**Hand-over after the visit to the carton-line builder**

They build packing lines in which small gates are pushed out and pulled back by air. They need a double-acting pneumatic cylinder whose outward stroke can be adjusted. At each carton change a fitter resets how far the gate goes out. The rest position must not move.

**Volume:** 20,000 a year.

**Work**
- At least 500 N, push and pull, at 6 bar.
- Outward stroke set anywhere from 25 to 45 mm, to 0.5 mm or finer, from outside the cylinder.
- The gate weighs 5 kg and moves at up to 0.5 m/s. It must be slowed at both ends, and the slowing must be adjustable from outside.
- 20 double strokes a minute, two shifts. Seals are renewed yearly on site with hand tools.
- A switch outside the body must sense position without touching anything that moves.

**Air and surroundings**
- Filtered air, not oiled. The relief valve opens at 8 bar; the cylinder must hold 12 bar.
- Cardboard dust, -10 to 60 °C.

**Room**
- Gates stand side by side at 60 mm pitch.
- At most 160 mm between the mounting faces and 150 mm behind the rear one.
- At most 1.5 kg.

**Fixed by their machine**
- Bolted by either end to a 12 mm plate with a 32 H11 centring bore. Four M6 screws on a 37 mm square reach up to 12 mm into the cylinder.
- Rod end M12x1.25 male, 24 mm long, its tip 49 mm from the front mounting face at rest.
- Two G1/4 ports on the same side.

**Our side:** we are a general pneumatics maker with our own machine shop and assembly. We can call on the usual casting, forging, moulding, sheet metal, tube, wire, rubber, heat treatment and finishing firms, and on catalogue suppliers.

# The design

## Loads to design for

The customer's limits are 8 bar working and 12 bar held. I design for 10 bar and test at 15 bar, so that the same cylinder suits other sites.

The rod end is M12, so the rod must be thicker than 12 mm to leave a shoulder and let the seal pass over the thread. I take 16 mm bar. If a rod comes out of both ends, the bore follows:

| Bore | Thrust at 6 bar, 16 rod | Verdict |
|---|---|---|
| 32 | 362 N | too weak |
| **40** | (40² - 16²) x π/4 = 1,056 mm², so 633 N | chosen |
| 50 | stronger | a 55 mm tube would run into tie rods on the 37 mm square |

At 10 bar the thrust is 1,056 N. The moving gate carries ½ x 5 x 0.5² = 0.63 J.

## Stopping the outward stroke only

| Stop | Result |
|---|---|
| Screw through the rear cover | limits the inward end, so the rest position moves |
| Spacer inside | the cylinder must be opened at each carton change |
| Stop on the machine | every gate needs its own bracket and stop screw besides the cylinder |
| **Nut on a rod out of the rear** | set from behind, and the rest position stays |

The rear rod wins. It also gives equal thrust both ways and two rod bushes 138 mm apart. Its price is 123 mm of length behind the rear face and a moving pinch point.

I choose a 50 mm stroke with 30 mm of adjustment, which gives 20 to 50 mm. The nut moves 1.25 mm a turn. A lock nut jams it.

## A body that opens, on four screw positions

A crimped body can't be resealed on site. A square extruded profile could be, but 88 mm of it weighs (50² - 40² x π/4) x 88 x 2.7 g/cm³ = 0.30 kg before holes. A tube with four tie rods weighs 0.14 kg over the same length.

The tie rods need the same corners as the customer's screws. Each end of a tie rod therefore gets a sleeve nut that holds the rod from inside and takes the M6 screw from outside. The rod stops 14.5 mm below the face, clear of a 12 mm screw. The nut's head is flush, so the mounting screw clamps it to the plate.

At 5 N·m each tie rod is preloaded to 5 / (0.2 x 0.006) = 4.2 kN. At 15 bar the air asks 1,056 x 1.5 / 4 = 396 N of it. The barrel has a 2.5 mm wall: 1.5 x 20 / 2.5 = 12 MPa. The tie rods press its narrowed ends with 4 x 4,167 / 270 mm² = 62 MPa; 6063-T6 yields at 170 or more. Their own threads see (4,167 + 396) / 20.1 mm² x 1.3 for the twist of tightening = 295 MPa; C45 yields at 340 or more.

The length is two covers of 27.5 and a barrel of 88, so 143 mm. Inside, two 7 mm spigots and a 23.5 mm piston leave 50.5 mm of travel.

## Rod and piston

A one-piece rod that is 16 mm thick on both sides of the piston has no shoulder to hold it. I split it: the front rod's M10 stud passes through the piston into the rear rod, and the two shoulders clamp the piston. At 20 N·m the clamp is 10 kN, or 189 MPa in the 8.2 mm thread relief and about 118 MPa on the piston.

The piston carries a two-way seal, a magnet ring and a wear ring. The barrel is aluminium, so a switch outside can sense the magnet 3 mm away.

## Slowing the gate

A 20 mm hub on each side of the piston enters a floating seal in the cover. The trapped air then leaves through a 2 mm duct past a needle, set with a 3 mm key. The needle's travel is about 2.4 turns, between its seat and a snap ring.

From the seal's lip to the end of travel there are just over 20 mm. To stop the gate against 6 bar, the mean cushion pressure is (633 + 0.63 / 0.0206) / 942 mm² = 0.70 MPa, or 7 bar.

On the way out the stop nut ends the stroke early, so it takes the same length off the front cushion. A polyurethane bumper on the nut softens what is left. It lands on the rim of the rear boss, and the rod's wiper lies 2.5 mm below that rim, by estimate out of its reach.

## One cover for both ends

The cover holds the port, needle, bush, seals and four nuts. The port sits 6 mm to one side of the middle and the needle 8.5 mm to the other, which leaves 2.1 mm between port thread and tie-rod hole. As both ends use the same cover, the two ports lie 6 mm to opposite sides of the centreline.

The boss is 15 mm long, so it stands 3 mm proud of a 12 mm plate and the bumper can still reach it.

## Keeping fingers out of the stop

The gap between bumper and boss opens by up to 50 mm and could trap a finger. A fixed guard, a tube 68 mm long on the rear face, keeps the bumper's front face at least 3 mm inside it at every setting. Its mouth is 34.4 mm wide, 1.2 mm clear of the 32 mm stop nut all round. Further back the nut only gets narrower, so nothing closes on the guard's rim.

At rest the nut's hexagon stands outside the guard at every stroke from 25 mm, so the fitter sets the stroke with the guard on. Four M6 x 12 screws hold its flange to the rear sleeve nuts. If the cylinder is bolted by its rear, the flange goes behind the plate, under M6 x 25 screws that reach 25 - 12 - 2.5 = 10.5 mm into the cylinder.

## How each piece is made

| Piece | Material | Process and what it asks |
|---|---|---|
| Cover (2) | aluminium A380 | die-cast, fits turned, painted; draft, cored pockets, a slide for the port face |
| Barrel | aluminium 6063-T6 | sawn tube, ends ground, bore honed, anodised; even wall, lead-in at both ends |
| Tie rod (4) | steel C45 | cut wire, rolled threads, zinc; 5.3 mm wire for M6 |
| Sleeve nut (8) | 23MnB4 | cold-headed, tapped, hardened, zinc; socket formed by the punch |
| Piston | aluminium 6061-T6 | turned from bar; plain grooves |
| Front and rear rod | steel C45 | bought as chromed, polished bar, ends turned, flats milled; thread reliefs |
| Stop nut | 11SMnPb30 | turned, hexagon milled, zinc |
| Needle (2) | brass C360 | turned, socket broached, nickel; chip room under the socket |
| Bumper | TPU | injection moulded; slides under the barb |
| Guard | aluminium A380 | die-cast, painted; draft inside and out |
| Wear ring | acetal | injection moulded, split |
| Port plug (2), thread cap (2) | LDPE, TPE | injection moulded; draft |

At 40,000 covers a year a die pays for itself, and it forms the pockets that keep the walls even.

**Bought:** bushes lined with bronze and PTFE, polyurethane rod and cushion seals, NBR piston seal and O-rings, magnet ring, snap rings, M12 nuts, M6 screws. The rod seal includes a wiper against the dust.

## Building it

1. Press the bushes into the covers; fit seals, needles and snap rings.
2. Dress the piston and join the rods through it with thread locker.
3. Grease, and slide the piston into the barrel.
4. Push on the covers with a sleeve over the rod threads, ports on one side.
5. Fit tie rods and sleeve nuts; tighten crosswise.
6. Fit guard, bumper, stop nut, lock nut and rod nut.
7. Leak-test every cylinder at 15 bar, then fit plugs and caps.

## Check against the brief

| Target | Verdict on the cylinder as drawn |
|---|---|
| 500 N each way at 6 bar | met: 633 N before seal friction |
| Stroke 25 to 45 mm, rest position fixed | met: 20 to 50 mm |
| Set to 0.5 mm | not shown: a sixth of a turn is 0.21 mm, but the bumper's give under thrust has to be measured |
| Adjustable slowing, inward end | to be tested; the cushion is just over 20 mm long |
| Adjustable slowing, outward end | **missed below 30 mm of stroke** and just above: at 31 the last 1.1 mm would need (633 + 0.63 / 0.0011) / 942 mm² = 1.3 MPa from air squeezed by a twentieth; to be tested further up, with about 15 mm of cushion at 45 |
| 5 kg at 0.5 m/s | to be tested |
| Duty, yearly seals | life to be tested; opens with hexagon keys and spanners, once unbolted from its plate |
| Switch outside | to be tested |
| Hold 12 bar | to be tested, on each cylinder at 15 bar; barrel and tie rods hold by calculation |
| Unoiled air, dust, -10 to 60 °C | to be tested |
| 60 mm pitch | met: 50 mm wide |
| 160 mm body, 150 mm behind | met: 143 and 123 mm, or 137.5 mm behind with the thread cap on at 45 mm of stroke |
| 1.5 kg | met: about 1.25 kg, estimated from the parts |
| Mounting, rod end, ports | met: M6 on a 37 mm square with 14.5 mm free for 12 mm screws, 31.85 mm boss in the 32 H11 bore; M12x1.25, 24 mm to its shoulder, tip at 49 mm; two G1/4 on top |

**What must change before release, with room and weight then added up again**

The model still lacks both the shock absorber and a cover over the rod's rear end.
- Below 30 mm of stroke only the bumper softens the outward stop. An adjustable shock absorber that travels with the stop nut must slow the gate at every setting. Over 6 mm, say, it would take 0.63 + 633 x 0.006 = 4.4 J, 20 times a minute. Its type, its place beside the 16 mm rod and what it lands on have to be worked out, and the guard may have to grow with it.
- The rod's rear end moves up to 50 mm in the open. If something solid stands 150 mm behind the rear face, only 27 mm are left behind the rod at rest, and a hand can be crushed there. The end must get a closed cover, removed with a tool once the air is vented. How it comes off has to be worked out: it can start at the guard's rim, 123 - 68 = 55 mm before the rod's tip, but drawn off rearward at rest it would still need 123 + 55 = 178 mm, so it must open towards the ports.
- The bumper gives a little under thrust, 633 N on the boss's 192 mm² rim, so the stop position shifts with pressure. If the shift spoils the 0.5 mm setting, a metal face on the stop nut must end the stroke.

**Trade-offs I accept**
- Cover walls are thin, and a porous casting shows up only at the leak test.
- The turned rod ends are bare steel and rely on oil against rust.
- While a hub is still in its seal, the incoming air has a narrower path, so the start is slower.

design.py (build123d, millimetres) builds the pieces and their assembly, and ends with product, the parts list, where each made piece names the folder of its shop programs. Its other words: bodies: what moves as one, the first standing still; joins: how the copies of a body hold; joints: a tree, each at 0 in the pose drawn; after: joints that move first; holds_by: the pair that keeps a setting, or hand, or load; loose: taken away before the rest moves; flexible: thin and springy; stops: copies that meet at the end of a range; order: each copy with the way it comes from, and how far; show: about six seconds of the product at work; stands: false if it is held, hung or bolted down; mounted: what a wall, door or bench holds; comes_out: pulls right out; yearly: how many are made in a year; spec: the ratings, loads, sizes and flows of such a product.

FILE: design.py
"""Double-acting tie-rod air cylinder, bore 40, stroke 50, with a stop nut that takes up to 30 off the stroke."""
import math

from build123d import *


BORE, STROKE, ADJUST = 40, 50, 30
SET_STROKE = 37  # where the stop nut stands
OVERRUN = 0.5  # extra room for the piston, so that the stroke is never short of its rating
BODY_L = 93 + STROKE
BREAK, SMALL_BREAK = 0.5, 0.2  # edge chamfers

# Cover: z = 0 is the mounting face, +z points to the barrel, +y to the ports
COVER_W, COVER_L, COVER_R, COVER_DRAFT = 50, 27.5, 2, 1
BOSS_D, BOSS_L = 31.85, 15  # 32 d11, for a flange bored 32 H11
POCKET_W, POCKET_HUB_D, POCKET_EYE_D, POCKET_RIB, POCKET_R, POCKET_DRAFT = 46, 34, 13.5, 5, 1.4, 2
POCKET_DEPTH, PORT_POCKET_DEPTH, NEEDLE_POCKET_DEPTH, NEEDLE_POCKET_TO = 21, 5.4, 13, -3
SPIGOT_D, SPIGOT_L = BORE - 0.1, 7
SPIGOT_END = COVER_L + SPIGOT_L
CORD, CORD_GROOVE_W, CORD_GROOVE_DEPTH = 1.5, 2, 1.2  # static O-rings, squeezed 20%
BARREL_RING_ID, BARREL_RING_Z = 37, COVER_L + 3.5
RECESS_D, RECESS_Z, RECESS_MOUTH_D = 21.5, 9, 23  # takes the cushion hub
DISH_D, DISH_Z = 35, SPIGOT_END - 0.5  # lets the air reach a piston that lies on the spigot
TROUGHS, TROUGH_D, TROUGH_W, TROUGH_Z, TROUGH_RIB = 3, 31.8, 2.6, COVER_L - 1, 4  # cored into the spigot to even out the walls
CUSHION_GROOVE_D, CUSHION_GROOVE_W, CUSHION_GROOVE_Z = 26, 5, COVER_L
BUSH_D, BUSH_L, BUSH_Z, SHOULDER_D = 18, 12, -3.5, 16.6  # H7 seat; the bush is pressed home on a shoulder
SEAT_LEAD, SEAT_LEAD_L = 0.3, 1  # lead-in for bush and rod seal
ROD_SEAL_D = 26
ROD_SEAL_L, ROD_SEAL_DEPTH = 8, 2.5  # the wiper lies deeper in the boss than the squeezed bumper reaches
ROD_SEAL_Z = ROD_SEAL_DEPTH + ROD_SEAL_L - BOSS_L
BEAD_D, BEAD_W, BEAD_Z = 27.6, 2, ROD_SEAL_Z - 6.5  # groove that the rod seal snaps into
TIE_PITCH, NUT_SEAT_D, TIE_HOLE_D = 37, 10.5, 7.7  # the mounting pattern
NUT_SEAT_Z = 6
PORT_X, PORT_Z = 6, 15
PORT_D, PORT_PITCH, PORT_THREAD_L, PORT_DRILL_D, PORT_MOUTH_D = 13.16, 1.337, 12.5, 11.8, 13.6  # G1/4, ISO 228
PORT_TAP_L, PORT_DRILL_L = PORT_THREAD_L + 3, PORT_THREAD_L + 5.1  # room for the tap's lead under the full thread
NEEDLE_X, NEEDLE_Z = -8.5, 20
NEEDLE_MOUTH_D, NEEDLE_MOUTH_L = 10, 1.1
NEEDLE_BORE_D, NEEDLE_BORE_L = 8, 5.4
GLAND_D, GLAND_L, GLAND_MOUTH_D, GLAND_LEAD = 6, 9.2, 6.6, 30  # so narrow that its O-ring passes the snap ring's groove untouched
RETAINER_WIRE, RETAINER_GAP, RETAINER_DEPTH = 0.8, 3, 2.9  # snap ring DIN 7993 B8
RETAINER_GROOVE_D, RETAINER_GROOVE_W = NEEDLE_BORE_D + RETAINER_WIRE, 1  # square instead of half round
NEEDLE_THREAD, NEEDLE_PITCH, NEEDLE_TAP_L = 4, 0.5, 14  # tapped 3 pitches past the full thread of the shut needle
CHAMBER_D, CHAMBER_L, SEAT_D, SEAT_L = NEEDLE_THREAD - NEEDLE_PITCH, NEEDLE_TAP_L + 1.5 * NEEDLE_PITCH, 2, 20.5
DUCT_D, DUCT_R, DUCT_ANGLE = 2, 15.3, 132  # from the cushion room, through a rib of the trough, to the needle
POINT = math.tan(math.radians(31))  # height of a 118 degree drill point over its radius
SEAT_DEPTH = CHAMBER_L + (CHAMBER_D - SEAT_D) / 2 * POINT

# Cushion needle
NEEDLE_TOP = 4  # depth under the cover's top
NEEDLE_SHUT = 0.3  # lift off the seat
NEEDLE_HEAD_D, NEEDLE_KEY = NEEDLE_BORE_D - 0.1, 3.05  # for a 3 mm key
NEEDLE_HEAD_L, NEEDLE_KEY_L = 0.8, 2
NEEDLE_CHAMFER = 0.3  # wedges the snap ring into its groove
NEEDLE_PILOT_D, NEEDLE_PILOT_L = 3.1, 2.3  # chip room for the broach
NEEDLE_BODY_D, NEEDLE_BODY_END, NEEDLE_THREAD_END = GLAND_D - 0.15, 4.7, 8.5  # ends from the top
NEEDLE_RING_ID, NEEDLE_CORD, NEEDLE_RING_Z = 4.2, 1, -3.4
NEEDLE_GROOVE_D, NEEDLE_GROOVE_W = 4.4, 1.5  # squeezes the O-ring 20%
NEEDLE_NECK_D, NEEDLE_NECK_L, NEEDLE_THREAD_LEAD = 3.3, 1.1, 0.35
NEEDLE_STEM_D, NEEDLE_TIP_D, NEEDLE_CONE_L = 2.6, 1.4, 2.2
NEEDLE_L = SEAT_DEPTH - NEEDLE_SHUT - NEEDLE_TOP + NEEDLE_CONE_L / 2
NEEDLE_OPEN = NEEDLE_TOP - RETAINER_DEPTH - RETAINER_WIRE / math.sqrt(2) + NEEDLE_CHAMFER + (NEEDLE_BORE_D - NEEDLE_HEAD_D) / 2  # up to the ring

# Barrel, tie rods and sleeve nuts
BARREL_D, BARREL_L = 45, BODY_L - 2 * COVER_L
BARREL_LEAD_L, BARREL_LEAD = 1.5, 0.5  # lead-in for the seals
MOUNT_DEPTH = 14.5  # room for the M6 mounting screws
TIE_D, TIE_THREAD = 5.3, 6  # the thread is rolled up from the wire
TIE_THREAD_L, TIE_L = 10, BODY_L - 2 * MOUNT_DEPTH
SLEEVE_HEAD_D, SLEEVE_HEAD_L = NUT_SEAT_D - 0.2, NUT_SEAT_Z  # flush: a mounting screw clamps the head to the bracket and doesn't load the tie rod
SLEEVE_D, SLEEVE_L = TIE_HOLE_D - 0.1, 22  # slim where it passes port and needle
SLEEVE_KEY, SLEEVE_KEY_L = 6.1, 4  # for a 6 mm key

# Piston
PISTON_D, PISTON_L = BORE - 0.7, BARREL_L - 2 * SPIGOT_L - STROKE - OVERRUN
HUB_D, HUB_L, HUB_NOSE_D, HUB_NOSE_L, HUB_BORE = 20, 25, 17.8, 2, 16.2
PISTON_BORE, PISTON_LEAD = 11, 0.3
SEAL_GROOVE, MAGNET_GROOVE, WEAR_GROOVE = (32, 4, -7.5), (32, 5, -0.5), (37, 6, 7)  # root diameter, width, middle
SIDE_PLAY, WEAR_D, WEAR_GAP, MAGNET_D = 0.2, BORE - 0.3, 2, 39

# Rods
ROD = 16
ROD_D = ROD - 0.03  # piston-rod bar 16 f7, sold ground, hard-chromed 20 um and polished to Ra 0.2
ROD_THREAD, PITCH, ROD_THREAD_L, ROD_RELIEF_D, RELIEF_L = 12, 1.25, 24, 10.2, 2.5  # rod end M12x1.25, ISO 4395
ROD_KEY, ROD_KEY_L, ROD_NECK_D, ROD_LEAD_L, THREAD_LEAD = 13, 7, 15, 1.5, 1
FRONT_OUT, REAR_OUT = 49, BOSS_L + 28 + STROKE + ADJUST  # tips beyond the mounting faces, retracted
REAR_THREAD_L = 49
PILOT_D, PILOT_L, PILOT_RING_ID, PILOT_RING_AT = PISTON_BORE - 0.03, PISTON_L + 9, 8.5, 6
STUD, STUD_L, STUD_RELIEF_D = 10, 15, 8.2  # M10x1.25, tightened to 20 Nm
SOCKET_L, SOCKET_THREAD_L, SOCKET_DRILL_D, SOCKET_DRILL_L = 10, 28, 8.8, 31
NUT_KEY, NUT_L = 17, 7  # small hexagon nut, JIS B 1181

# Stop nut and bumper
STOP_D, STOP_L, STOP_KEY, STOP_KEY_L, STOP_END_D, STOP_CHAMFER_L = 32, 44, 29, 10, 28.5, 1  # held by a 29 mm or adjustable spanner
STOP_BORE, STOP_BORE_L = 20, ADJUST + 2
BUMPER_D, BUMPER_ID, BUMPER_L, BUMPER_R = 31.5, 16.4, 7, 0.5  # its hardness, 95 Shore A
BUMPER_SPIGOT_L, BARB_Z = 5, 3.1
BARB_GROOVE = (STOP_BORE + 1, 2, 4)  # diameter, width, middle

# Guard: z = 0 lies on the rear mounting face, +z points away from the barrel
GUARD_L = BOSS_L + STROKE + 3  # the bumper stays inside at the longest setting
GUARD_D, GUARD_BORE = 41.2, 36.8  # at z = 0; both narrow towards the mouth
GUARD_PLATE_W, GUARD_PLATE_R, GUARD_PLATE_L, GUARD_HOLE_D = COVER_W - 2, 5, 2.5, 6.6
GUARD_SCREW_L, GUARD_HEAD_D, GUARD_HEAD_L, GUARD_KEY, GUARD_KEY_L = 12, 10, 6, 5, 3  # M6x12, ISO 4762

# Port plugs and thread caps
PLUG_FLANGE_D, PLUG_FLANGE_L, PLUG_KEY, PLUG_MOUTH_D, PLUG_MOUTH_L = 16, 1, 8.2, 9.8, 0.8  # for an 8 mm key
PLUG_L, PLUG_FLOOR, PLUG_KEY_R = 7, 1.5, 0.6
CAP_D, CAP_L, CAP_DOME, CAP_R, CAP_WALL = 14, 19.5, 2.5, 2.5, 1.2
DRAFT = 0.5  # of the mouldings

# Places along the cylinder, from the middle of the barrel, retracted
FACE_X = BODY_L / 2
PISTON_X = (STROKE + OVERRUN) / 2
FRONT_TIP_X, REAR_TIP_X = -FACE_X - FRONT_OUT, FACE_X + REAR_OUT
FRONT_L, REAR_L = PISTON_X - PISTON_L / 2 - FRONT_TIP_X, REAR_TIP_X - PISTON_X - PISTON_L / 2  # tip to piston
STOP_X = FACE_X + BOSS_L + SET_STROKE + BUMPER_L
AXIS_Z = COVER_W / 2

LOW = (Align.CENTER, Align.CENTER, Align.MIN)


def slope(degrees):
    return math.tan(math.radians(degrees))


def section(*points):
    """Half section through the z axis, from (diameter, z) points."""
    with BuildSketch(Plane.XZ) as half:
        Polygon(*[(d / 2, z) for d, z in points], align=None)
    return half.sketch


def groove(root, outside, width, middle):
    return section((root, middle - width / 2), (outside, middle - width / 2), (outside, middle + width / 2), (root, middle + width / 2))


def drilled(d, depth):
    """A hole from z = 0 downward that ends in the drill's point."""
    with BuildPart() as hole:
        revolve(section((0, 0), (d, 0), (d, -depth), (0, -depth - d / 2 * POINT)))
    return hole.part


def make_pocket(depth, stock, to_x=POCKET_W / 2):
    """One of the four pockets cored into the mounting face, between the rim, the hub and two tie-rod eyes."""
    with BuildPart() as pocket:
        with BuildSketch(Plane.XY.offset(-stock)) as outline:
            with Locations((to_x - POCKET_W / 2, 0)):
                Rectangle(POCKET_W, POCKET_W)
            with Locations((0, (POCKET_W + POCKET_RIB) / math.sqrt(2))):
                Rectangle(POCKET_W, POCKET_W, rotation=45, mode=Mode.INTERSECT)
            Circle(POCKET_HUB_D / 2, mode=Mode.SUBTRACT)
            with GridLocations(TIE_PITCH, TIE_PITCH, 2, 2):
                Circle(POCKET_EYE_D / 2, mode=Mode.SUBTRACT)
            fillet(outline.vertices(), POCKET_R)
        extrude(amount=depth + stock)
        draft(pocket.faces().sort_by(Axis.Z)[1:-1], Plane.XY, POCKET_DRAFT)
        fillet(pocket.edges().group_by(Axis.Z)[-1], BREAK)
    return pocket.part


def make_cover_block(stock=0):
    """The square part of the cover as die-cast, with stock on both end faces. A slide forms the flat top."""
    with BuildPart() as block:
        for z, edge in ((-stock, BREAK + stock), (BREAK, 0), (COVER_L + stock, 0)):
            lean = (COVER_L - max(z, BREAK)) * slope(COVER_DRAFT)
            with BuildSketch(Plane.XY.offset(z)), Locations((0, lean / 2)):
                RectangleRounded(COVER_W - 2 * (lean + edge), COVER_W - lean - 2 * edge, COVER_R - edge)
        loft(ruled=True)
        add(make_pocket(PORT_POCKET_DEPTH, stock), mode=Mode.SUBTRACT)
        add(make_pocket(NEEDLE_POCKET_DEPTH, stock, NEEDLE_POCKET_TO), mode=Mode.SUBTRACT)
        with PolarLocations(0, 3, start_angle=90, angular_range=270):
            add(make_pocket(POCKET_DEPTH, stock), mode=Mode.SUBTRACT)
    return block.part


PORT_TOP = Plane((PORT_X, COVER_W / 2, PORT_Z), x_dir=(1, 0, 0), z_dir=(0, 1, 0))
NEEDLE_TOP_FACE = Plane((NEEDLE_X, COVER_W / 2, NEEDLE_Z), x_dir=(1, 0, 0), z_dir=(0, 1, 0))
DUCT_MOUTH = Rot(0, 0, DUCT_ANGLE) * Pos(DUCT_R, 0, DISH_Z)
BOSS = [(BOSS_D - 2 * BREAK, -BOSS_L), (BOSS_D, BREAK - BOSS_L), (BOSS_D, 0)]
SPIGOT = [(SPIGOT_D - 2 * BARREL_LEAD, SPIGOT_END), (SPIGOT_D, SPIGOT_END - 1), (SPIGOT_D, COVER_L)]
SEAL_BORE = [(ROD_SEAL_D + 2 * SEAT_LEAD, -BOSS_L), (ROD_SEAL_D, SEAT_LEAD_L - BOSS_L), (ROD_SEAL_D, ROD_SEAL_Z)]
RECESS = [(DISH_D, SPIGOT_END), (DISH_D - 2 * BREAK, DISH_Z), (RECESS_MOUTH_D, DISH_Z), (RECESS_MOUTH_D, CUSHION_GROOVE_Z + 1), (RECESS_D, CUSHION_GROOVE_Z + 1),
          (RECESS_D, RECESS_Z), (BUSH_D + 2 * SEAT_LEAD, RECESS_Z), (BUSH_D, RECESS_Z - SEAT_LEAD_L), (BUSH_D, BUSH_Z), (SHOULDER_D, BUSH_Z),
          (SHOULDER_D, ROD_SEAL_Z)]


def make_trough():
    """The ribs between the troughs tie the housing of the cushion seal to the spigot."""
    gap = math.degrees((TROUGH_RIB + TROUGH_W) / TROUGH_D)
    with BuildPart() as trough:
        with BuildSketch(Plane.XY.offset(SPIGOT_END + 1)):
            with BuildLine(mode=Mode.PRIVATE):
                arc = CenterArc((0, 0), TROUGH_D / 2, gap, 360 / TROUGHS - 2 * gap)
            SlotArc(arc, TROUGH_W)
        extrude(amount=TROUGH_Z - SPIGOT_END - 1)
        draft(trough.faces().filter_by(GeomType.CYLINDER), Plane.XY.offset(SPIGOT_END), -POCKET_DRAFT)
        fillet(trough.edges().group_by(Axis.Z)[0], BREAK)
    return trough.part


def make_cover():
    with BuildPart() as cover:
        add(make_cover_block())
        revolve(section((0, -BOSS_L), *BOSS, (0, 0)))
        revolve(section((0, SPIGOT_END), *SPIGOT, (0, COVER_L)))
        revolve(section((0, SPIGOT_END), *RECESS, *SEAL_BORE[::-1], (0, -BOSS_L)), mode=Mode.SUBTRACT)
        with PolarLocations(0, TROUGHS, start_angle=DUCT_ANGLE):
            add(make_trough(), mode=Mode.SUBTRACT)
        revolve(groove(BORE - 2 * CORD_GROOVE_DEPTH, BORE, CORD_GROOVE_W, BARREL_RING_Z), mode=Mode.SUBTRACT)
        revolve(groove(0, CUSHION_GROOVE_D, CUSHION_GROOVE_W, CUSHION_GROOVE_Z + CUSHION_GROOVE_W / 2), mode=Mode.SUBTRACT)
        revolve(groove(0, BEAD_D, BEAD_W, BEAD_Z + BEAD_W / 2), mode=Mode.SUBTRACT)
        with Locations(Plane.XY.reverse()), GridLocations(TIE_PITCH, TIE_PITCH, 2, 2):
            CounterBoreHole(TIE_HOLE_D / 2, NUT_SEAT_D / 2, NUT_SEAT_Z)
        with Locations(PORT_TOP):
            CounterSinkHole(PORT_D / 2, PORT_MOUTH_D / 2, PORT_TAP_L, 90)
            add(drilled(PORT_DRILL_D, PORT_DRILL_L), mode=Mode.SUBTRACT)
        with Locations(NEEDLE_TOP_FACE):
            add(drilled(NEEDLE_MOUTH_D, NEEDLE_MOUTH_L), mode=Mode.SUBTRACT)
            Hole(NEEDLE_BORE_D / 2, NEEDLE_BORE_L)
            with Locations((0, 0, -NEEDLE_BORE_L)):
                CounterSinkHole(GLAND_D / 2, GLAND_MOUTH_D / 2, GLAND_L - NEEDLE_BORE_L, 2 * GLAND_LEAD)
            with Locations((0, 0, -RETAINER_DEPTH)):
                Cylinder(RETAINER_GROOVE_D / 2, RETAINER_GROOVE_W, mode=Mode.SUBTRACT)
            Hole(NEEDLE_THREAD / 2, NEEDLE_TAP_L)
            add(drilled(CHAMBER_D, CHAMBER_L), mode=Mode.SUBTRACT)
            add(drilled(SEAT_D, SEAT_L), mode=Mode.SUBTRACT)
        with Locations(DUCT_MOUTH):
            add(drilled(DUCT_D, DISH_Z - NEEDLE_Z), mode=Mode.SUBTRACT)
    return cover.part


BARREL_MOUTH = [(BORE + 2 * BARREL_LEAD, 0), (BORE, BARREL_LEAD_L)]


def make_barrel():
    with BuildPart() as barrel:
        revolve(section((BARREL_D, 0), *BARREL_MOUTH, *[(d, BARREL_L - z) for d, z in BARREL_MOUTH[::-1]], (BARREL_D, BARREL_L)))
    return barrel.part


def make_tie_rod():
    with BuildPart() as rod:
        Cylinder(TIE_D / 2, TIE_L)
        with Locations((0, 0, (TIE_L - TIE_THREAD_L) / 2), (0, 0, (TIE_THREAD_L - TIE_L) / 2)):
            Cylinder(TIE_THREAD / 2, TIE_THREAD_L)
    return rod.part


def make_sleeve_nut():
    """Bears under its head; takes the tie rod in the shank and an M6 mounting screw through the hexagon socket."""
    with BuildPart() as nut:
        Cylinder(SLEEVE_HEAD_D / 2, SLEEVE_HEAD_L, align=LOW)
        chamfer(nut.edges().filter_by(GeomType.CIRCLE), SMALL_BREAK)
        Cylinder(SLEEVE_D / 2, SLEEVE_L, align=LOW)
        chamfer(nut.edges().sort_by(Axis.Z)[-1], SMALL_BREAK)
        Hole(TIE_THREAD / 2)
        with BuildSketch():
            RegularPolygon(SLEEVE_KEY / 2, 6, major_radius=False)
        extrude(amount=SLEEVE_KEY_L, mode=Mode.SUBTRACT)
    return nut.part


PISTON_END = PISTON_L / 2 + HUB_L
PISTON_OUTSIDE = [(HUB_NOSE_D, PISTON_END), (HUB_D, PISTON_END - HUB_NOSE_L), (HUB_D, PISTON_L / 2),
                  (PISTON_D - 2 * PISTON_LEAD, PISTON_L / 2), (PISTON_D, PISTON_L / 2 - PISTON_LEAD)]
PISTON_INSIDE = [(HUB_BORE, PISTON_END), (HUB_BORE, PISTON_L / 2), (PISTON_BORE + 2 * PISTON_LEAD, PISTON_L / 2), (PISTON_BORE, PISTON_L / 2 - 1)]


def make_piston():
    with BuildPart() as piston:
        revolve(section((PISTON_BORE, 0), *PISTON_INSIDE[::-1], *PISTON_OUTSIDE, (PISTON_D, 0)))
        mirror(about=Plane.XY)
        for root, width, middle in (SEAL_GROOVE, MAGNET_GROOVE, WEAR_GROOVE):
            revolve(groove(root, BORE, width, middle), mode=Mode.SUBTRACT)
    return piston.part


def rod_end(length):
    """Outline of a threaded rod end: tip at z = 0, thread, neck for the spanner, each step with a lead-in for the seal."""
    return [(ROD_THREAD - 2 * THREAD_LEAD, 0), (ROD_THREAD, THREAD_LEAD), (ROD_THREAD, length), (ROD_NECK_D - 2 * BREAK, length),
            (ROD_NECK_D, length + ROD_LEAD_L), (ROD_NECK_D, length + ROD_KEY_L), (ROD_D, length + ROD_KEY_L + ROD_LEAD_L)]


def make_rod(length, thread_length):
    """What both rods share, from the tip to the shoulder that bears on the piston."""
    with BuildPart() as rod:
        revolve(section((0, 0), *rod_end(thread_length), (ROD_D, length - SMALL_BREAK), (ROD_D - 2 * SMALL_BREAK, length), (0, length)))
        revolve(groove(ROD_RELIEF_D, ROD, RELIEF_L, thread_length - RELIEF_L / 2), mode=Mode.SUBTRACT)
        with Locations((0, 0, thread_length)), GridLocations(0, ROD_KEY + ROD, 1, 2):
            Box(ROD, ROD, ROD_KEY_L, align=LOW, mode=Mode.SUBTRACT)
    return rod.part


PILOT_END = FRONT_L + PILOT_L
STUD_END = PILOT_END + STUD_L
ROD_STUD = [(STUD - 2 * THREAD_LEAD, STUD_END), (STUD, STUD_END - THREAD_LEAD), (STUD, PILOT_END),
            (PILOT_D, PILOT_END - ROD_LEAD_L), (PILOT_D, FRONT_L)]


def make_front_rod():
    with BuildPart() as rod:
        add(make_rod(FRONT_L, ROD_THREAD_L))
        revolve(section((0, STUD_END), *ROD_STUD, (0, FRONT_L)))
        revolve(groove(STUD_RELIEF_D, ROD, RELIEF_L, PILOT_END + RELIEF_L / 2), mode=Mode.SUBTRACT)
        revolve(groove(PISTON_BORE - 2 * CORD_GROOVE_DEPTH, ROD, CORD_GROOVE_W, FRONT_L + PILOT_RING_AT), mode=Mode.SUBTRACT)
    return rod.part


def make_rear_rod():
    with BuildPart() as rod:
        add(make_rod(REAR_L, REAR_THREAD_L))  # its flats lie inside the stop nut
        with Locations((0, 0, REAR_L)):
            CounterBoreHole(STUD / 2, PISTON_BORE / 2, SOCKET_L, SOCKET_THREAD_L)
            add(drilled(SOCKET_DRILL_D, SOCKET_DRILL_L), mode=Mode.SUBTRACT)
    return rod.part


def make_stop_nut():
    with BuildPart() as nut:
        revolve(section((0, STOP_L), (STOP_END_D, STOP_L), (STOP_D, STOP_L - STOP_CHAMFER_L), (STOP_D, 0), (0, 0)))
        with Locations(Plane.XY.reverse()):
            CounterBoreHole(ROD_THREAD / 2, STOP_BORE / 2, STOP_BORE_L)
        chamfer(nut.edges().group_by(Axis.Z)[0], BREAK)
        revolve(groove(0, *BARB_GROOVE), mode=Mode.SUBTRACT)
        with BuildSketch(Plane.XY.offset(STOP_L)):
            Circle(STOP_D)
            RegularPolygon(STOP_KEY / 2, 6, major_radius=False, mode=Mode.SUBTRACT)
        extrude(amount=-STOP_KEY_L, mode=Mode.SUBTRACT)
    return nut.part


def make_bumper():
    """z = 0 bears on the stop nut; the barb on the spigot snaps into its groove."""
    lean = 2 * slope(DRAFT)
    with BuildPart() as bumper:
        revolve(section((BUMPER_ID + lean * (BUMPER_L + BUMPER_SPIGOT_L), -BUMPER_L), (BUMPER_D - lean * BUMPER_L, -BUMPER_L), (BUMPER_D, 0),
                        (STOP_BORE, 0), (STOP_BORE - lean * BARB_Z, BARB_Z), (BARB_GROOVE[0], BARB_Z), (BARB_GROOVE[0], BARB_Z + BREAK),
                        (STOP_BORE - BREAK, BUMPER_SPIGOT_L), (BUMPER_ID, BUMPER_SPIGOT_L)))
        fillet(bumper.edges().group_by(Axis.Z)[0].sort_by(SortBy.LENGTH)[-1], BUMPER_R)
    return bumper.part


NEEDLE_OUTLINE = [(NEEDLE_TIP_D, -NEEDLE_L), (NEEDLE_STEM_D, NEEDLE_CONE_L - NEEDLE_L), (NEEDLE_STEM_D, -NEEDLE_THREAD_END),
                  (NEEDLE_NECK_D, -NEEDLE_THREAD_END), (NEEDLE_THREAD, NEEDLE_THREAD_LEAD - NEEDLE_THREAD_END), (NEEDLE_THREAD, -NEEDLE_BODY_END),
                  (NEEDLE_BODY_D, -NEEDLE_BODY_END), (NEEDLE_BODY_D, -NEEDLE_HEAD_L), (NEEDLE_HEAD_D, -NEEDLE_HEAD_L),
                  (NEEDLE_HEAD_D, -NEEDLE_CHAMFER), (NEEDLE_HEAD_D - 2 * NEEDLE_CHAMFER, 0)]


def make_needle():
    with BuildPart() as needle:
        revolve(section((0, -NEEDLE_L), *NEEDLE_OUTLINE, (0, 0)))
        revolve(groove(NEEDLE_GROOVE_D, GLAND_D, NEEDLE_GROOVE_W, NEEDLE_RING_Z), mode=Mode.SUBTRACT)
        revolve(groove(NEEDLE_NECK_D, GLAND_D, NEEDLE_NECK_L, -NEEDLE_BODY_END - NEEDLE_NECK_L / 2), mode=Mode.SUBTRACT)
        add(drilled(NEEDLE_PILOT_D, NEEDLE_PILOT_L), mode=Mode.SUBTRACT)
        with BuildSketch():
            RegularPolygon(NEEDLE_KEY / 2, 6, major_radius=False)
        extrude(amount=-NEEDLE_KEY_L, mode=Mode.SUBTRACT)
    return needle.part


def make_retainer():
    """Wire snap ring above the needle, so that this can't be screwed out."""
    gap = 2 * math.degrees(math.asin(RETAINER_GAP / NEEDLE_BORE_D))
    with BuildPart() as ring:
        Torus(NEEDLE_BORE_D / 2, RETAINER_WIRE / 2, major_angle=360 - gap, rotation=(0, 0, gap / 2), align=None)
    return ring.part


def make_split_ring(piston_groove, outside, gap):
    root, width, _ = piston_groove
    with BuildPart() as ring:
        revolve(groove(root, outside, width - SIDE_PLAY, 0))
        with Locations((0, outside / 2)):
            Box(gap, outside / 2, width, mode=Mode.SUBTRACT)
    return ring.part


def make_wear_ring():
    return make_split_ring(WEAR_GROOVE, WEAR_D, WEAR_GAP)


def make_magnet():
    return make_split_ring(MAGNET_GROOVE, MAGNET_D, BREAK)


def make_port_plug():
    """G1/4 male; z = 0 bears on the cover."""
    with BuildPart() as plug:
        Cylinder(PLUG_FLANGE_D / 2, PLUG_FLANGE_L, align=LOW)
        with BuildSketch():
            Circle(PORT_D / 2)
        extrude(amount=-PLUG_L)
        chamfer(plug.edges().sort_by(Axis.Z)[0], 0.8)
        with BuildSketch(Plane.XY.offset(PLUG_FLANGE_L)):
            fillet(RegularPolygon(PLUG_KEY / 2, 6, major_radius=False).vertices(), PLUG_KEY_R)
        extrude(amount=PLUG_FLOOR - PLUG_L - PLUG_FLANGE_L, taper=DRAFT, mode=Mode.SUBTRACT)
        fillet(plug.edges(Select.LAST).group_by(Axis.Z)[0], PLUG_KEY_R / 2)
        with BuildSketch(Plane.XY.offset(PLUG_FLANGE_L)):
            Circle(PLUG_MOUTH_D / 2)
        extrude(amount=-PLUG_MOUTH_L, taper=15, mode=Mode.SUBTRACT)
    return plug.part


def make_thread_cap():
    """Open at z = 0; it stretches over the M12 thread."""
    with BuildPart() as cap:
        for wall, mode in ((0, Mode.ADD), (CAP_WALL, Mode.SUBTRACT)):
            with BuildSketch(Plane.XZ) as half:
                with BuildLine():
                    shoulder = (CAP_D / 2 - wall - CAP_L * slope(DRAFT), CAP_L - CAP_DOME - wall / 2)
                    Polyline((0, CAP_L - wall), (0, 0), (CAP_D / 2 - wall, 0), shoulder)
                    TangentArc((0, CAP_L - wall), shoulder, tangent=(1, 0))
                make_face()
                fillet(half.vertices().sort_by(Axis.X)[-2], CAP_R - wall)
            revolve(mode=mode)
    return cap.part


def make_guard():
    """Fixed tube round the gap between bumper and boss; its flange lies on the rear cover, or on the plate behind it."""
    lean = 2 * slope(COVER_DRAFT) * GUARD_L
    with BuildPart() as guard:
        with BuildSketch():
            RectangleRounded(GUARD_PLATE_W, GUARD_PLATE_W, GUARD_PLATE_R)
        extrude(amount=GUARD_PLATE_L, taper=COVER_DRAFT)
        revolve(section((0, 0), (GUARD_D, 0), (GUARD_D - lean, GUARD_L), (0, GUARD_L)))
        revolve(section((0, 0), (GUARD_BORE, 0), (GUARD_BORE - lean, GUARD_L), (0, GUARD_L)), mode=Mode.SUBTRACT)
        with GridLocations(TIE_PITCH, TIE_PITCH, 2, 2):
            Hole(GUARD_HOLE_D / 2)
    return guard.part


def make_guard_screw():
    """z = 0 bears on the guard's flange."""
    with BuildPart() as screw:
        Cylinder(GUARD_HEAD_D / 2, GUARD_HEAD_L, align=LOW)
        chamfer(screw.edges().sort_by(Axis.Z)[-1], BREAK)
        with BuildSketch(Plane.XY.offset(GUARD_HEAD_L)):
            RegularPolygon(GUARD_KEY / 2, 6, major_radius=False)
        extrude(amount=-GUARD_KEY_L, mode=Mode.SUBTRACT)
        with Locations((0, 0, -GUARD_SCREW_L / 2)):
            Cylinder(TIE_THREAD / 2, GUARD_SCREW_L)
    return screw.part


def make_nut():
    corner = NUT_KEY / math.cos(math.radians(30))
    land = (corner - NUT_KEY + BREAK) / 2 * slope(40)
    with BuildPart() as nut:
        with BuildSketch():
            RegularPolygon(NUT_KEY / 2, 6, major_radius=False)
        extrude(amount=NUT_L)
        revolve(section((ROD_THREAD, 0), (NUT_KEY - BREAK, 0), (corner + 0.2, land), (corner + 0.2, NUT_L - land), (NUT_KEY - BREAK, NUT_L),
                        (ROD_THREAD, NUT_L)), mode=Mode.INTERSECT)
    return nut.part


def make_bush():
    with BuildPart() as bush:
        Cylinder(BUSH_D / 2, BUSH_L, align=LOW)
        Hole(ROD / 2)
        chamfer(bush.edges().filter_by(GeomType.CIRCLE), SMALL_BREAK)
    return bush.part


def make_o_ring(bore, cord=CORD):
    with BuildPart() as ring:
        Torus((bore + cord) / 2, cord / 2)
    return ring.part


def make_rod_seal():
    """U-cup that opens towards z = 0, with a wiper lip and a snap bead at the far end."""
    bead = BEAD_Z - ROD_SEAL_Z
    with BuildPart() as seal:
        revolve(section((ROD - 1.2, -0.8), (ROD + 2, -0.3), (ROD + 5, -3), (ROD_SEAL_D - 2, 0), (ROD_SEAL_D + 1.2, -0.5), (ROD_SEAL_D, -3),
                        (ROD_SEAL_D, bead + BEAD_W), (BEAD_D, bead + BEAD_W / 2), (BEAD_D, bead), (ROD_SEAL_D, bead), (ROD_SEAL_D, -ROD_SEAL_L),
                        (ROD + 6, -ROD_SEAL_L), (ROD + 4, 1 - ROD_SEAL_L), (ROD + 1, -ROD_SEAL_L), (ROD - 0.6, -ROD_SEAL_L), (ROD + 1, -6), (ROD + 1, -3)))
    return seal.part


def make_cushion_seal():
    """Trapped air seats its heel, z = 0; air from the port lifts it and passes round it and through the notches."""
    outside, height = CUSHION_GROOVE_D - 0.8, CUSHION_GROOVE_W - 0.5
    with BuildPart() as seal:
        revolve(section((HUB_D + 0.8, 0), (outside, 0), (outside, height), (outside - 2, height), (outside - 2.4, 1.8), (HUB_D + 0.8, 4.2),
                        (HUB_D - 0.9, 3.8), (HUB_D + 0.8, 1)))
        with Locations((0, 0, height)), PolarLocations(outside / 2, 6):
            Box(2.4, 4, 2, mode=Mode.SUBTRACT)
    return seal.part


def make_piston_seal():
    """Narrow two-way seal with a waist that lets it spring, and two beads that hold grease between them."""
    root, width, _ = SEAL_GROOVE
    side = (width - 2 * SIDE_PLAY) / 2
    with BuildPart() as seal:
        revolve(section((root - 0.4, 0), (root - 0.4, side), (root + 2, side), (root + 4, side / 2), (BORE - 2, side), (BORE - 0.6, side),
                        (BORE + 0.8, side / 2), (BORE, 0)))
        mirror(about=Plane.XY)
    return seal.part


def along(x, way=1, turn=0):
    """A place on the cylinder's axis: the piece's z points along way * x, its y up."""
    return Plane((x, 0, AXIS_Z), x_dir=(0, way, 0), z_dir=(way, 0, 0)).location * Rot(0, 0, turn)


if __name__ == "__main__":
    ends = [along(-FACE_X), along(FACE_X, -1)]
    ties = GridLocations(TIE_PITCH, TIE_PITCH, 2, 2).locations
    needles = [end * NEEDLE_TOP_FACE.location for end in ends]
    cover, sleeve_nut, tie_rod, nut, cap = make_cover(), make_sleeve_nut(), make_tie_rod(), make_nut(), make_thread_cap()
    bush, rod_seal, cushion_seal, plug, guard_screw = make_bush(), make_rod_seal(), make_cushion_seal(), make_port_plug(), make_guard_screw()
    needle, retainer, barrel_ring, needle_ring = make_needle(), make_retainer(), make_o_ring(BARREL_RING_ID), make_o_ring(NEEDLE_RING_ID, NEEDLE_CORD)
    assembly = Compound(children=[
        along(-BARREL_L / 2) * make_barrel(),  # Barrel-1
        *[end * cover for end in ends],  # Cover
        *[end * Pos(0, 0, BUSH_Z) * bush for end in ends],  # Rod bush
        *[end * Pos(0, 0, ROD_SEAL_Z) * rod_seal for end in ends],  # Rod seal
        *[end * Pos(0, 0, CUSHION_GROOVE_Z) * cushion_seal for end in ends],  # Cushion seal
        *[end * Pos(0, 0, BARREL_RING_Z) * barrel_ring for end in ends],  # Barrel O-ring
        *[top * Pos(0, 0, -NEEDLE_TOP) * needle for top in needles],  # Cushion needle
        *[top * Pos(0, 0, NEEDLE_RING_Z - NEEDLE_TOP) * needle_ring for top in needles],  # Needle O-ring
        *[top * Pos(0, 0, -RETAINER_DEPTH) * retainer for top in needles],  # Needle retainer
        *[end * PORT_TOP.location * plug for end in ends],  # Port plug
        *[along(0) * tie * tie_rod for tie in ties],  # Tie rod
        *[end * tie * sleeve_nut for end in ends for tie in ties],  # Sleeve nut
        along(PISTON_X) * make_piston(),  # Piston-1
        along(PISTON_X + SEAL_GROOVE[2]) * make_piston_seal(),  # Piston seal-1
        along(PISTON_X + MAGNET_GROOVE[2]) * make_magnet(),  # Magnet ring-1
        along(PISTON_X + WEAR_GROOVE[2]) * make_wear_ring(),  # Wear ring-1
        along(FRONT_TIP_X) * make_front_rod(),  # Front rod-1
        along(FRONT_TIP_X + FRONT_L + PILOT_RING_AT) * make_o_ring(PILOT_RING_ID),  # Piston O-ring-1
        along(REAR_TIP_X, -1) * make_rear_rod(),  # Rear rod-1
        along(STOP_X) * make_bumper(),  # Bumper-1
        along(STOP_X, 1, 35) * make_stop_nut(),  # Stop nut-1
        along(STOP_X + STOP_L) * nut,  # Lock nut-1
        along(FRONT_TIP_X + ROD_THREAD_L - NUT_L) * nut,  # Rod nut-1
        along(FRONT_TIP_X + ROD_THREAD_L - NUT_L, -1) * cap,  # Thread cap-1
        along(STOP_X + STOP_L + NUT_L) * cap,  # Thread cap-2
        along(FACE_X) * make_guard(),  # Guard-1
        *[along(FACE_X + GUARD_PLATE_L) * tie * guard_screw for tie in ties],  # Guard screw
    ])


def thread(male, d, pitch, start, end):
    return {"male": male, "d": d, "pitch": pitch, "from": start, "to": end}


def on_axis(male, d, pitch, start, end):
    return thread(male, d, pitch, [0, 0, start], [0, 0, end])


def made(folder, material, finish, **more):
    return {"folder": folder, "material": material, "finish": finish, **more}


def cover_steps(n, out):
    inward = [-out, 0, 0]
    return {"group": f"cover {n}", "steps": [
        {"put": [f"Cover-{n}"]},
        {"put": [f"Rod bush-{n}"], "from": inward, "travel": 45},
        {"put": [f"Rod seal-{n}"], "from": [out, 0, 0], "travel": 12},
        {"put": [f"Cushion seal-{n}"], "from": inward, "travel": 10},
        {"put": [f"Barrel O-ring-{n}"], "from": inward, "travel": 8},
        {"group": f"needle {n}", "steps": [{"put": [f"Cushion needle-{n}"]}, {"put": [f"Needle O-ring-{n}"], "from": UP, "travel": 5}]},
        {"put": [f"@needle {n}"], "from": UP, "travel": 20},
        {"put": [f"Needle retainer-{n}"], "from": UP, "travel": 5}]}


def needle_joint(n, side):
    return {"name": f"cushion {n}", "type": "screw", "on": "frame", "moves": f"needle {n}", "pitch": NEEDLE_PITCH, "axis": UP,
            "at": [side * (FACE_X - NEEDLE_Z), -side * NEEDLE_X, COVER_W], "range": NEEDLE_RANGE, "holds_by": [f"Needle O-ring-{n}", f"Cover-{n}"]}


def plug_joint(n, side):
    return {"name": f"port {n}", "type": "screw", "on": "frame", "moves": f"plug {n}", "pitch": PORT_PITCH, "axis": UP,
            "at": [side * (FACE_X - PORT_Z), -side * PORT_X, COVER_W], "range": [0, PLUG_OUT], "comes_out": True}


FRONT, REAR, UP = [-1, 0, 0], [1, 0, 0], [0, 0, 1]
SHORTEST, LONGEST = [(stroke - SET_STROKE) / PITCH * 360 for stroke in (STROKE - ADJUST, STROKE)]  # degrees of the stop nut
NEEDLE_RANGE = [round(lift / NEEDLE_PITCH * 360) for lift in (-NEEDLE_SHUT, NEEDLE_OPEN)]
NUTS_OFF = math.ceil((REAR_TIP_X - STOP_X - STOP_BORE_L) / PITCH) * 360
CAP_OFF, PLUG_OUT = 35, 8 * 360
AREA = math.pi / 4 * (BORE**2 - ROD**2)
WORKING_BAR, HIGHEST_BAR = 6, 10
NUT = {"bought": "small hexagon nut JIS B 1181 M12x1.25, 17 across flats x 7", "material": "steel", "finish": "nickel plated steel", "grams": 7.3,
       "threads": [on_axis(False, ROD_THREAD, PITCH, 0, NUT_L)]}

product = {
    "name": "Adjustable-stroke tie-rod pneumatic cylinder, bore 40, stroke 20 to 50",
    "yearly": 20000,
    "pieces": {
        "Barrel": made("barrel", "aluminium 6063-T6", "anodised aluminium"),
        "Cover": made("cover", "aluminium A380", "#26272c paint", threads=[
            thread(False, PORT_D, PORT_PITCH, [PORT_X, COVER_W / 2, PORT_Z], [PORT_X, COVER_W / 2 - PORT_TAP_L, PORT_Z]),
            thread(False, NEEDLE_THREAD, NEEDLE_PITCH, [NEEDLE_X, COVER_W / 2 - GLAND_L, NEEDLE_Z], [NEEDLE_X, COVER_W / 2 - NEEDLE_TAP_L, NEEDLE_Z])]),
        "Tie rod": made("tie_rod", "steel C45", "zinc steel", threads=[
            on_axis(True, TIE_THREAD, 1, side * TIE_L / 2, side * (TIE_L / 2 - TIE_THREAD_L)) for side in (-1, 1)]),
        "Sleeve nut": made("sleeve_nut", "bolt steel 23MnB4", "zinc steel", threads=[on_axis(False, TIE_THREAD, 1, SLEEVE_KEY_L, SLEEVE_L)]),
        "Piston": made("piston", "aluminium 6061-T6", "aluminium"),
        "Front rod": made("front_rod", "steel C45", "chrome", threads=[
            on_axis(True, ROD_THREAD, PITCH, 0, ROD_THREAD_L - RELIEF_L), on_axis(True, STUD, PITCH, STUD_END, PILOT_END + RELIEF_L)]),
        "Rear rod": made("rear_rod", "steel C45", "chrome", threads=[
            on_axis(True, ROD_THREAD, PITCH, 0, REAR_THREAD_L - RELIEF_L), on_axis(False, STUD, PITCH, REAR_L - SOCKET_L, REAR_L - SOCKET_THREAD_L)]),
        "Stop nut": made("stop_nut", "free-cutting steel 11SMnPb30", "zinc steel", threads=[on_axis(False, ROD_THREAD, PITCH, STOP_BORE_L, STOP_L)]),
        "Bumper": made("bumper", "TPU", "#f0ecf0 plastic"),
        "Guard": made("guard", "aluminium A380", "#26272c paint"),
        "Guard screw": {"bought": "hexagon socket head cap screw ISO 4762 M6x12", "material": "steel", "finish": "zinc steel", "grams": 5,
                        "threads": [on_axis(True, TIE_THREAD, 1, -GUARD_SCREW_L, 0)]},
        "Cushion needle": made("needle", "brass C360", "nickel", threads=[
            on_axis(True, NEEDLE_THREAD, NEEDLE_PITCH, -NEEDLE_THREAD_END, -NEEDLE_BODY_END - NEEDLE_NECK_L)]),
        "Wear ring": made("wear_ring", "acetal (POM)", "white plastic", flexible=True),
        "Port plug": made("port_plug", "LDPE", "#4f7be8 plastic", threads=[on_axis(True, PORT_D, PORT_PITCH, -PLUG_L, 0)]),
        "Thread cap": made("thread_cap", "TPE", "#4f7be8 plastic"),
        "Rod nut": NUT,
        "Lock nut": NUT,
        "Needle retainer": {"bought": "round wire snap ring DIN 7993 B8, in a bore 8, wire 0.8", "material": "spring steel", "finish": "blackened steel",
                            "grams": 0.09, "flexible": True},
        "Rod bush": {"bought": "wrapped composite bush 16 x 18 x 12", "material": "mild steel strip with sintered bronze and PTFE lining",
                     "finish": "tin-plated steel", "grams": 4.8},
        "Rod seal": {"bought": "pneumatic rod seal with wiper 16 x 26 x 8, polyurethane, 16 bar", "material": "TPU", "finish": "#dfe3e8 plastic", "grams": 2.4},
        "Cushion seal": {"bought": "floating cushion seal 20 x 26 x 4.5, polyurethane, 16 bar", "material": "TPU", "finish": "#dfe3e8 plastic", "grams": 0.7},
        "Piston seal": {"bought": "two-way pneumatic piston seal 40 x 32 x 3.6, NBR, 16 bar", "material": "rubber NBR", "finish": "black rubber", "grams": 1.7},
        "Magnet ring": {"bought": "split flexible magnet ring 39 x 32 x 4.8, rubber-bonded ferrite", "material": "rubber NBR with ferrite",
                        "finish": "#4a3830 rubber", "grams": 6.7},
        "Barrel O-ring": {"bought": f"ORING {BARREL_RING_ID}x{CORD}", "material": "rubber NBR"},
        "Piston O-ring": {"bought": f"ORING {PILOT_RING_ID}x{CORD}", "material": "rubber NBR"},
        "Needle O-ring": {"bought": f"ORING {NEEDLE_RING_ID}x{NEEDLE_CORD}", "material": "rubber NBR"},
    },
    "bodies": {
        "frame": ["Barrel-1", "Cover-1", "Cover-2", "Guard-1"],
        "rod": ["Piston-1", "Piston seal-1", "Magnet ring-1", "Wear ring-1", "Piston O-ring-1", "Front rod-1", "Rear rod-1"],
        "stop nut": ["Stop nut-1", "Bumper-1"],
        "lock nut": ["Lock nut-1"],
        "rod nut": ["Rod nut-1"],
        "front cap": ["Thread cap-1"],
        "rear cap": ["Thread cap-2"],
        **{f"needle {n}": [f"Cushion needle-{n}", f"Needle O-ring-{n}"] for n in (1, 2)},
        **{f"plug {n}": [f"Port plug-{n}"] for n in (1, 2)},
    },
    "joins": [
        *[[f"Rod bush-{n}", f"Cover-{n}", "press"] for n in (1, 2)],
        *[[f"{piece}-{n}", f"Cover-{n}", "snap"] for piece in ("Rod seal", "Needle retainer") for n in (1, 2)],
        ["Front rod-1", "Rear rod-1", "glue"],  # screwed together through the piston, with thread locker
        ["Bumper-1", "Stop nut-1", "snap"],
    ],
    "joints": [
        # Only the full stroke needs cap and nuts moved first: once the plugs are out, the rod runs as far as the stop nut is set
        {"name": "stroke", "type": "turn-slide", "on": "frame", "moves": "rod", "at": [0, 0, AXIS_Z], "axis": FRONT, "range": [0, STROKE],
         "after": {"cap": CAP_OFF, "lock": LONGEST, "adjust": LONGEST}, "holds_by": "load"},
        {"name": "cap", "type": "slide", "on": "rod", "moves": "rear cap", "at": [REAR_TIP_X, 0, AXIS_Z], "axis": REAR, "range": [0, CAP_OFF], "loose": True},
        {"name": "front cap", "type": "slide", "on": "rod", "moves": "front cap", "at": [FRONT_TIP_X, 0, AXIS_Z], "axis": FRONT, "range": [0, CAP_OFF], "loose": True},
        # The rod nut is shipped on its shoulder; in use it is jammed against the load's clevis or plate
        {"name": "rod nut", "type": "screw", "on": "rod", "moves": "rod nut", "at": [FRONT_TIP_X, 0, AXIS_Z], "axis": FRONT, "pitch": PITCH,
         "range": [0, math.ceil(ROD_THREAD_L / PITCH) * 360], "after": {"front cap": CAP_OFF}, "comes_out": True},
        # Each of these two nuts need only make room when the other runs towards it; jammed together they keep the stroke
        {"name": "lock", "type": "screw", "on": "rod", "moves": "lock nut", "at": [STOP_X + STOP_L, 0, AXIS_Z], "axis": REAR, "pitch": PITCH,
         "range": [SHORTEST, NUTS_OFF], "after": {"cap": CAP_OFF, "adjust": SHORTEST}, "comes_out": True},
        {"name": "adjust", "type": "screw", "on": "rod", "moves": "stop nut", "at": [STOP_X, 0, AXIS_Z], "axis": REAR, "pitch": PITCH,
         "range": [SHORTEST, NUTS_OFF], "after": {"cap": CAP_OFF, "lock": NUTS_OFF}, "comes_out": True, "holds_by": ["Lock nut-1", "Stop nut-1"]},
        *[joint(n, side) for joint in (needle_joint, plug_joint) for n, side in ((1, -1), (2, 1))],
    ],
    "stops": [
        {"joint": "stroke.slide", "at": 0, "between": ["Piston-1", "Cover-2"]},
        {"joint": "stroke.slide", "at": STROKE, "between": ["Bumper-1", "Cover-2"]},  # with the stop nut at its longest setting
        {"joint": "adjust", "at": SHORTEST, "between": ["Stop nut-1", "Rear rod-1"]},
        *[{"joint": f"cushion {n}", "at": at, "between": [f"Cushion needle-{n}", f"{piece}-{n}"]}
          for n in (1, 2) for at, piece in zip(NEEDLE_RANGE, ("Cover", "Needle retainer"))],
    ],
    "order": [
        cover_steps(1, -1),
        cover_steps(2, 1),
        {"group": "rod", "steps": [
            {"put": ["Piston-1"]},
            {"put": ["Magnet ring-1"], "from": REAR, "travel": 45},
            {"put": ["Wear ring-1"], "from": REAR, "travel": 35},
            {"put": ["Piston seal-1"], "from": FRONT, "travel": 35},
            {"group": "front rod", "steps": [{"put": ["Front rod-1"]}, {"put": ["Piston O-ring-1"], "from": REAR, "travel": 40}]},
            {"put": ["@front rod"], "from": FRONT, "travel": 70},
            {"put": ["Rear rod-1"], "from": REAR, "travel": 30}]},
        {"group": "stop", "steps": [{"put": ["Stop nut-1"]}, {"put": ["Bumper-1"], "from": FRONT, "travel": 10}]},
        {"put": ["Barrel-1"]},
        {"put": ["@rod"], "from": REAR, "travel": 170},
        {"put": ["@cover 1"], "from": FRONT, "travel": 90},
        {"put": ["@cover 2"], "from": REAR, "travel": 165},
        {"put": [f"Tie rod-{n}" for n in range(1, 5)], "from": FRONT, "travel": 135},
        {"put": [f"Sleeve nut-{n}" for n in range(1, 5)], "from": FRONT, "travel": 40},
        {"put": [f"Sleeve nut-{n}" for n in range(5, 9)], "from": REAR, "travel": 40},
        {"put": ["Guard-1"], "from": REAR, "travel": 130},
        {"put": [f"Guard screw-{n}" for n in range(1, 5)], "from": REAR, "travel": 25},
        {"put": ["@stop"], "from": REAR, "travel": 75},
        {"put": ["Lock nut-1"], "from": REAR, "travel": 25},
        {"put": ["Rod nut-1"], "from": FRONT, "travel": 28},
        {"put": ["Thread cap-1"], "from": FRONT, "travel": 20},
        {"put": ["Thread cap-2"], "from": REAR, "travel": 20},
        {"put": ["Port plug-1", "Port plug-2"], "from": UP, "travel": 10},
    ],
    "show": [
        {"move": {"port 1": PLUG_OUT, "port 2": PLUG_OUT}, "seconds": 0.5},
        {"move": {"stroke.slide": SET_STROKE}, "seconds": 0.7},
        {"move": {"stroke.slide": 0}, "seconds": 0.7},
        {"move": {"cap": CAP_OFF}, "seconds": 0.4},
        {"move": {"lock": LONGEST}, "seconds": 0.8},
        {"move": {"adjust": LONGEST}, "seconds": 1.2},
        {"move": {"stroke.slide": STROKE}, "seconds": 1},
        {"move": {"stroke.slide": 0}, "seconds": 1},
    ],
    "stands": False,
    "mounted": ["Cover-1"],  # by four M6 screws into the sleeve nuts, at either end
    "spec": {
        "size": [324, COVER_W, COVER_W + PLUG_FLANGE_L],
        "grams": 1250,
        "mates": [["Cover-1", "G1/4 port"], ["Cover-2", "G1/4 port"], ["Front rod-1", "rod thread M12x1.25"], ["Cover-1", "holes 37"], ["Cover-2", "holes 37"],
                  ["Sleeve nut-1", "M6"], ["Sleeve nut-5", "M6"]],
        "work": [{"drive": "stroke.slide", "by": "fluid", "out": "stroke.slide", "travel": STROKE, "newtons": 600, "rated": round(AREA * WORKING_BAR / 10)}],
        "loads": [{"in": "Barrel-1", "bar": HIGHEST_BAR}, {"joint": "stroke.slide", "newtons": round(AREA * HIGHEST_BAR / 10)}],
        "flows": [{"of": "air", "bar": HIGHEST_BAR, "in": [FACE_X - PORT_Z, -PORT_X, COVER_W - PLUG_L - 2], "out": [PISTON_X, 0, AXIS_Z + 15],
                   "open": {"port 2": PLUG_OUT, "stroke.slide": SET_STROKE}, "bore": 6},
                  {"of": "air", "bar": HIGHEST_BAR, "in": [PORT_Z - FACE_X, PORT_X, COVER_W - PLUG_L - 2], "out": [-PISTON_X, 0, AXIS_Z + 15],
                   "open": {"port 1": PLUG_OUT}, "bore": 6}],
    },
}
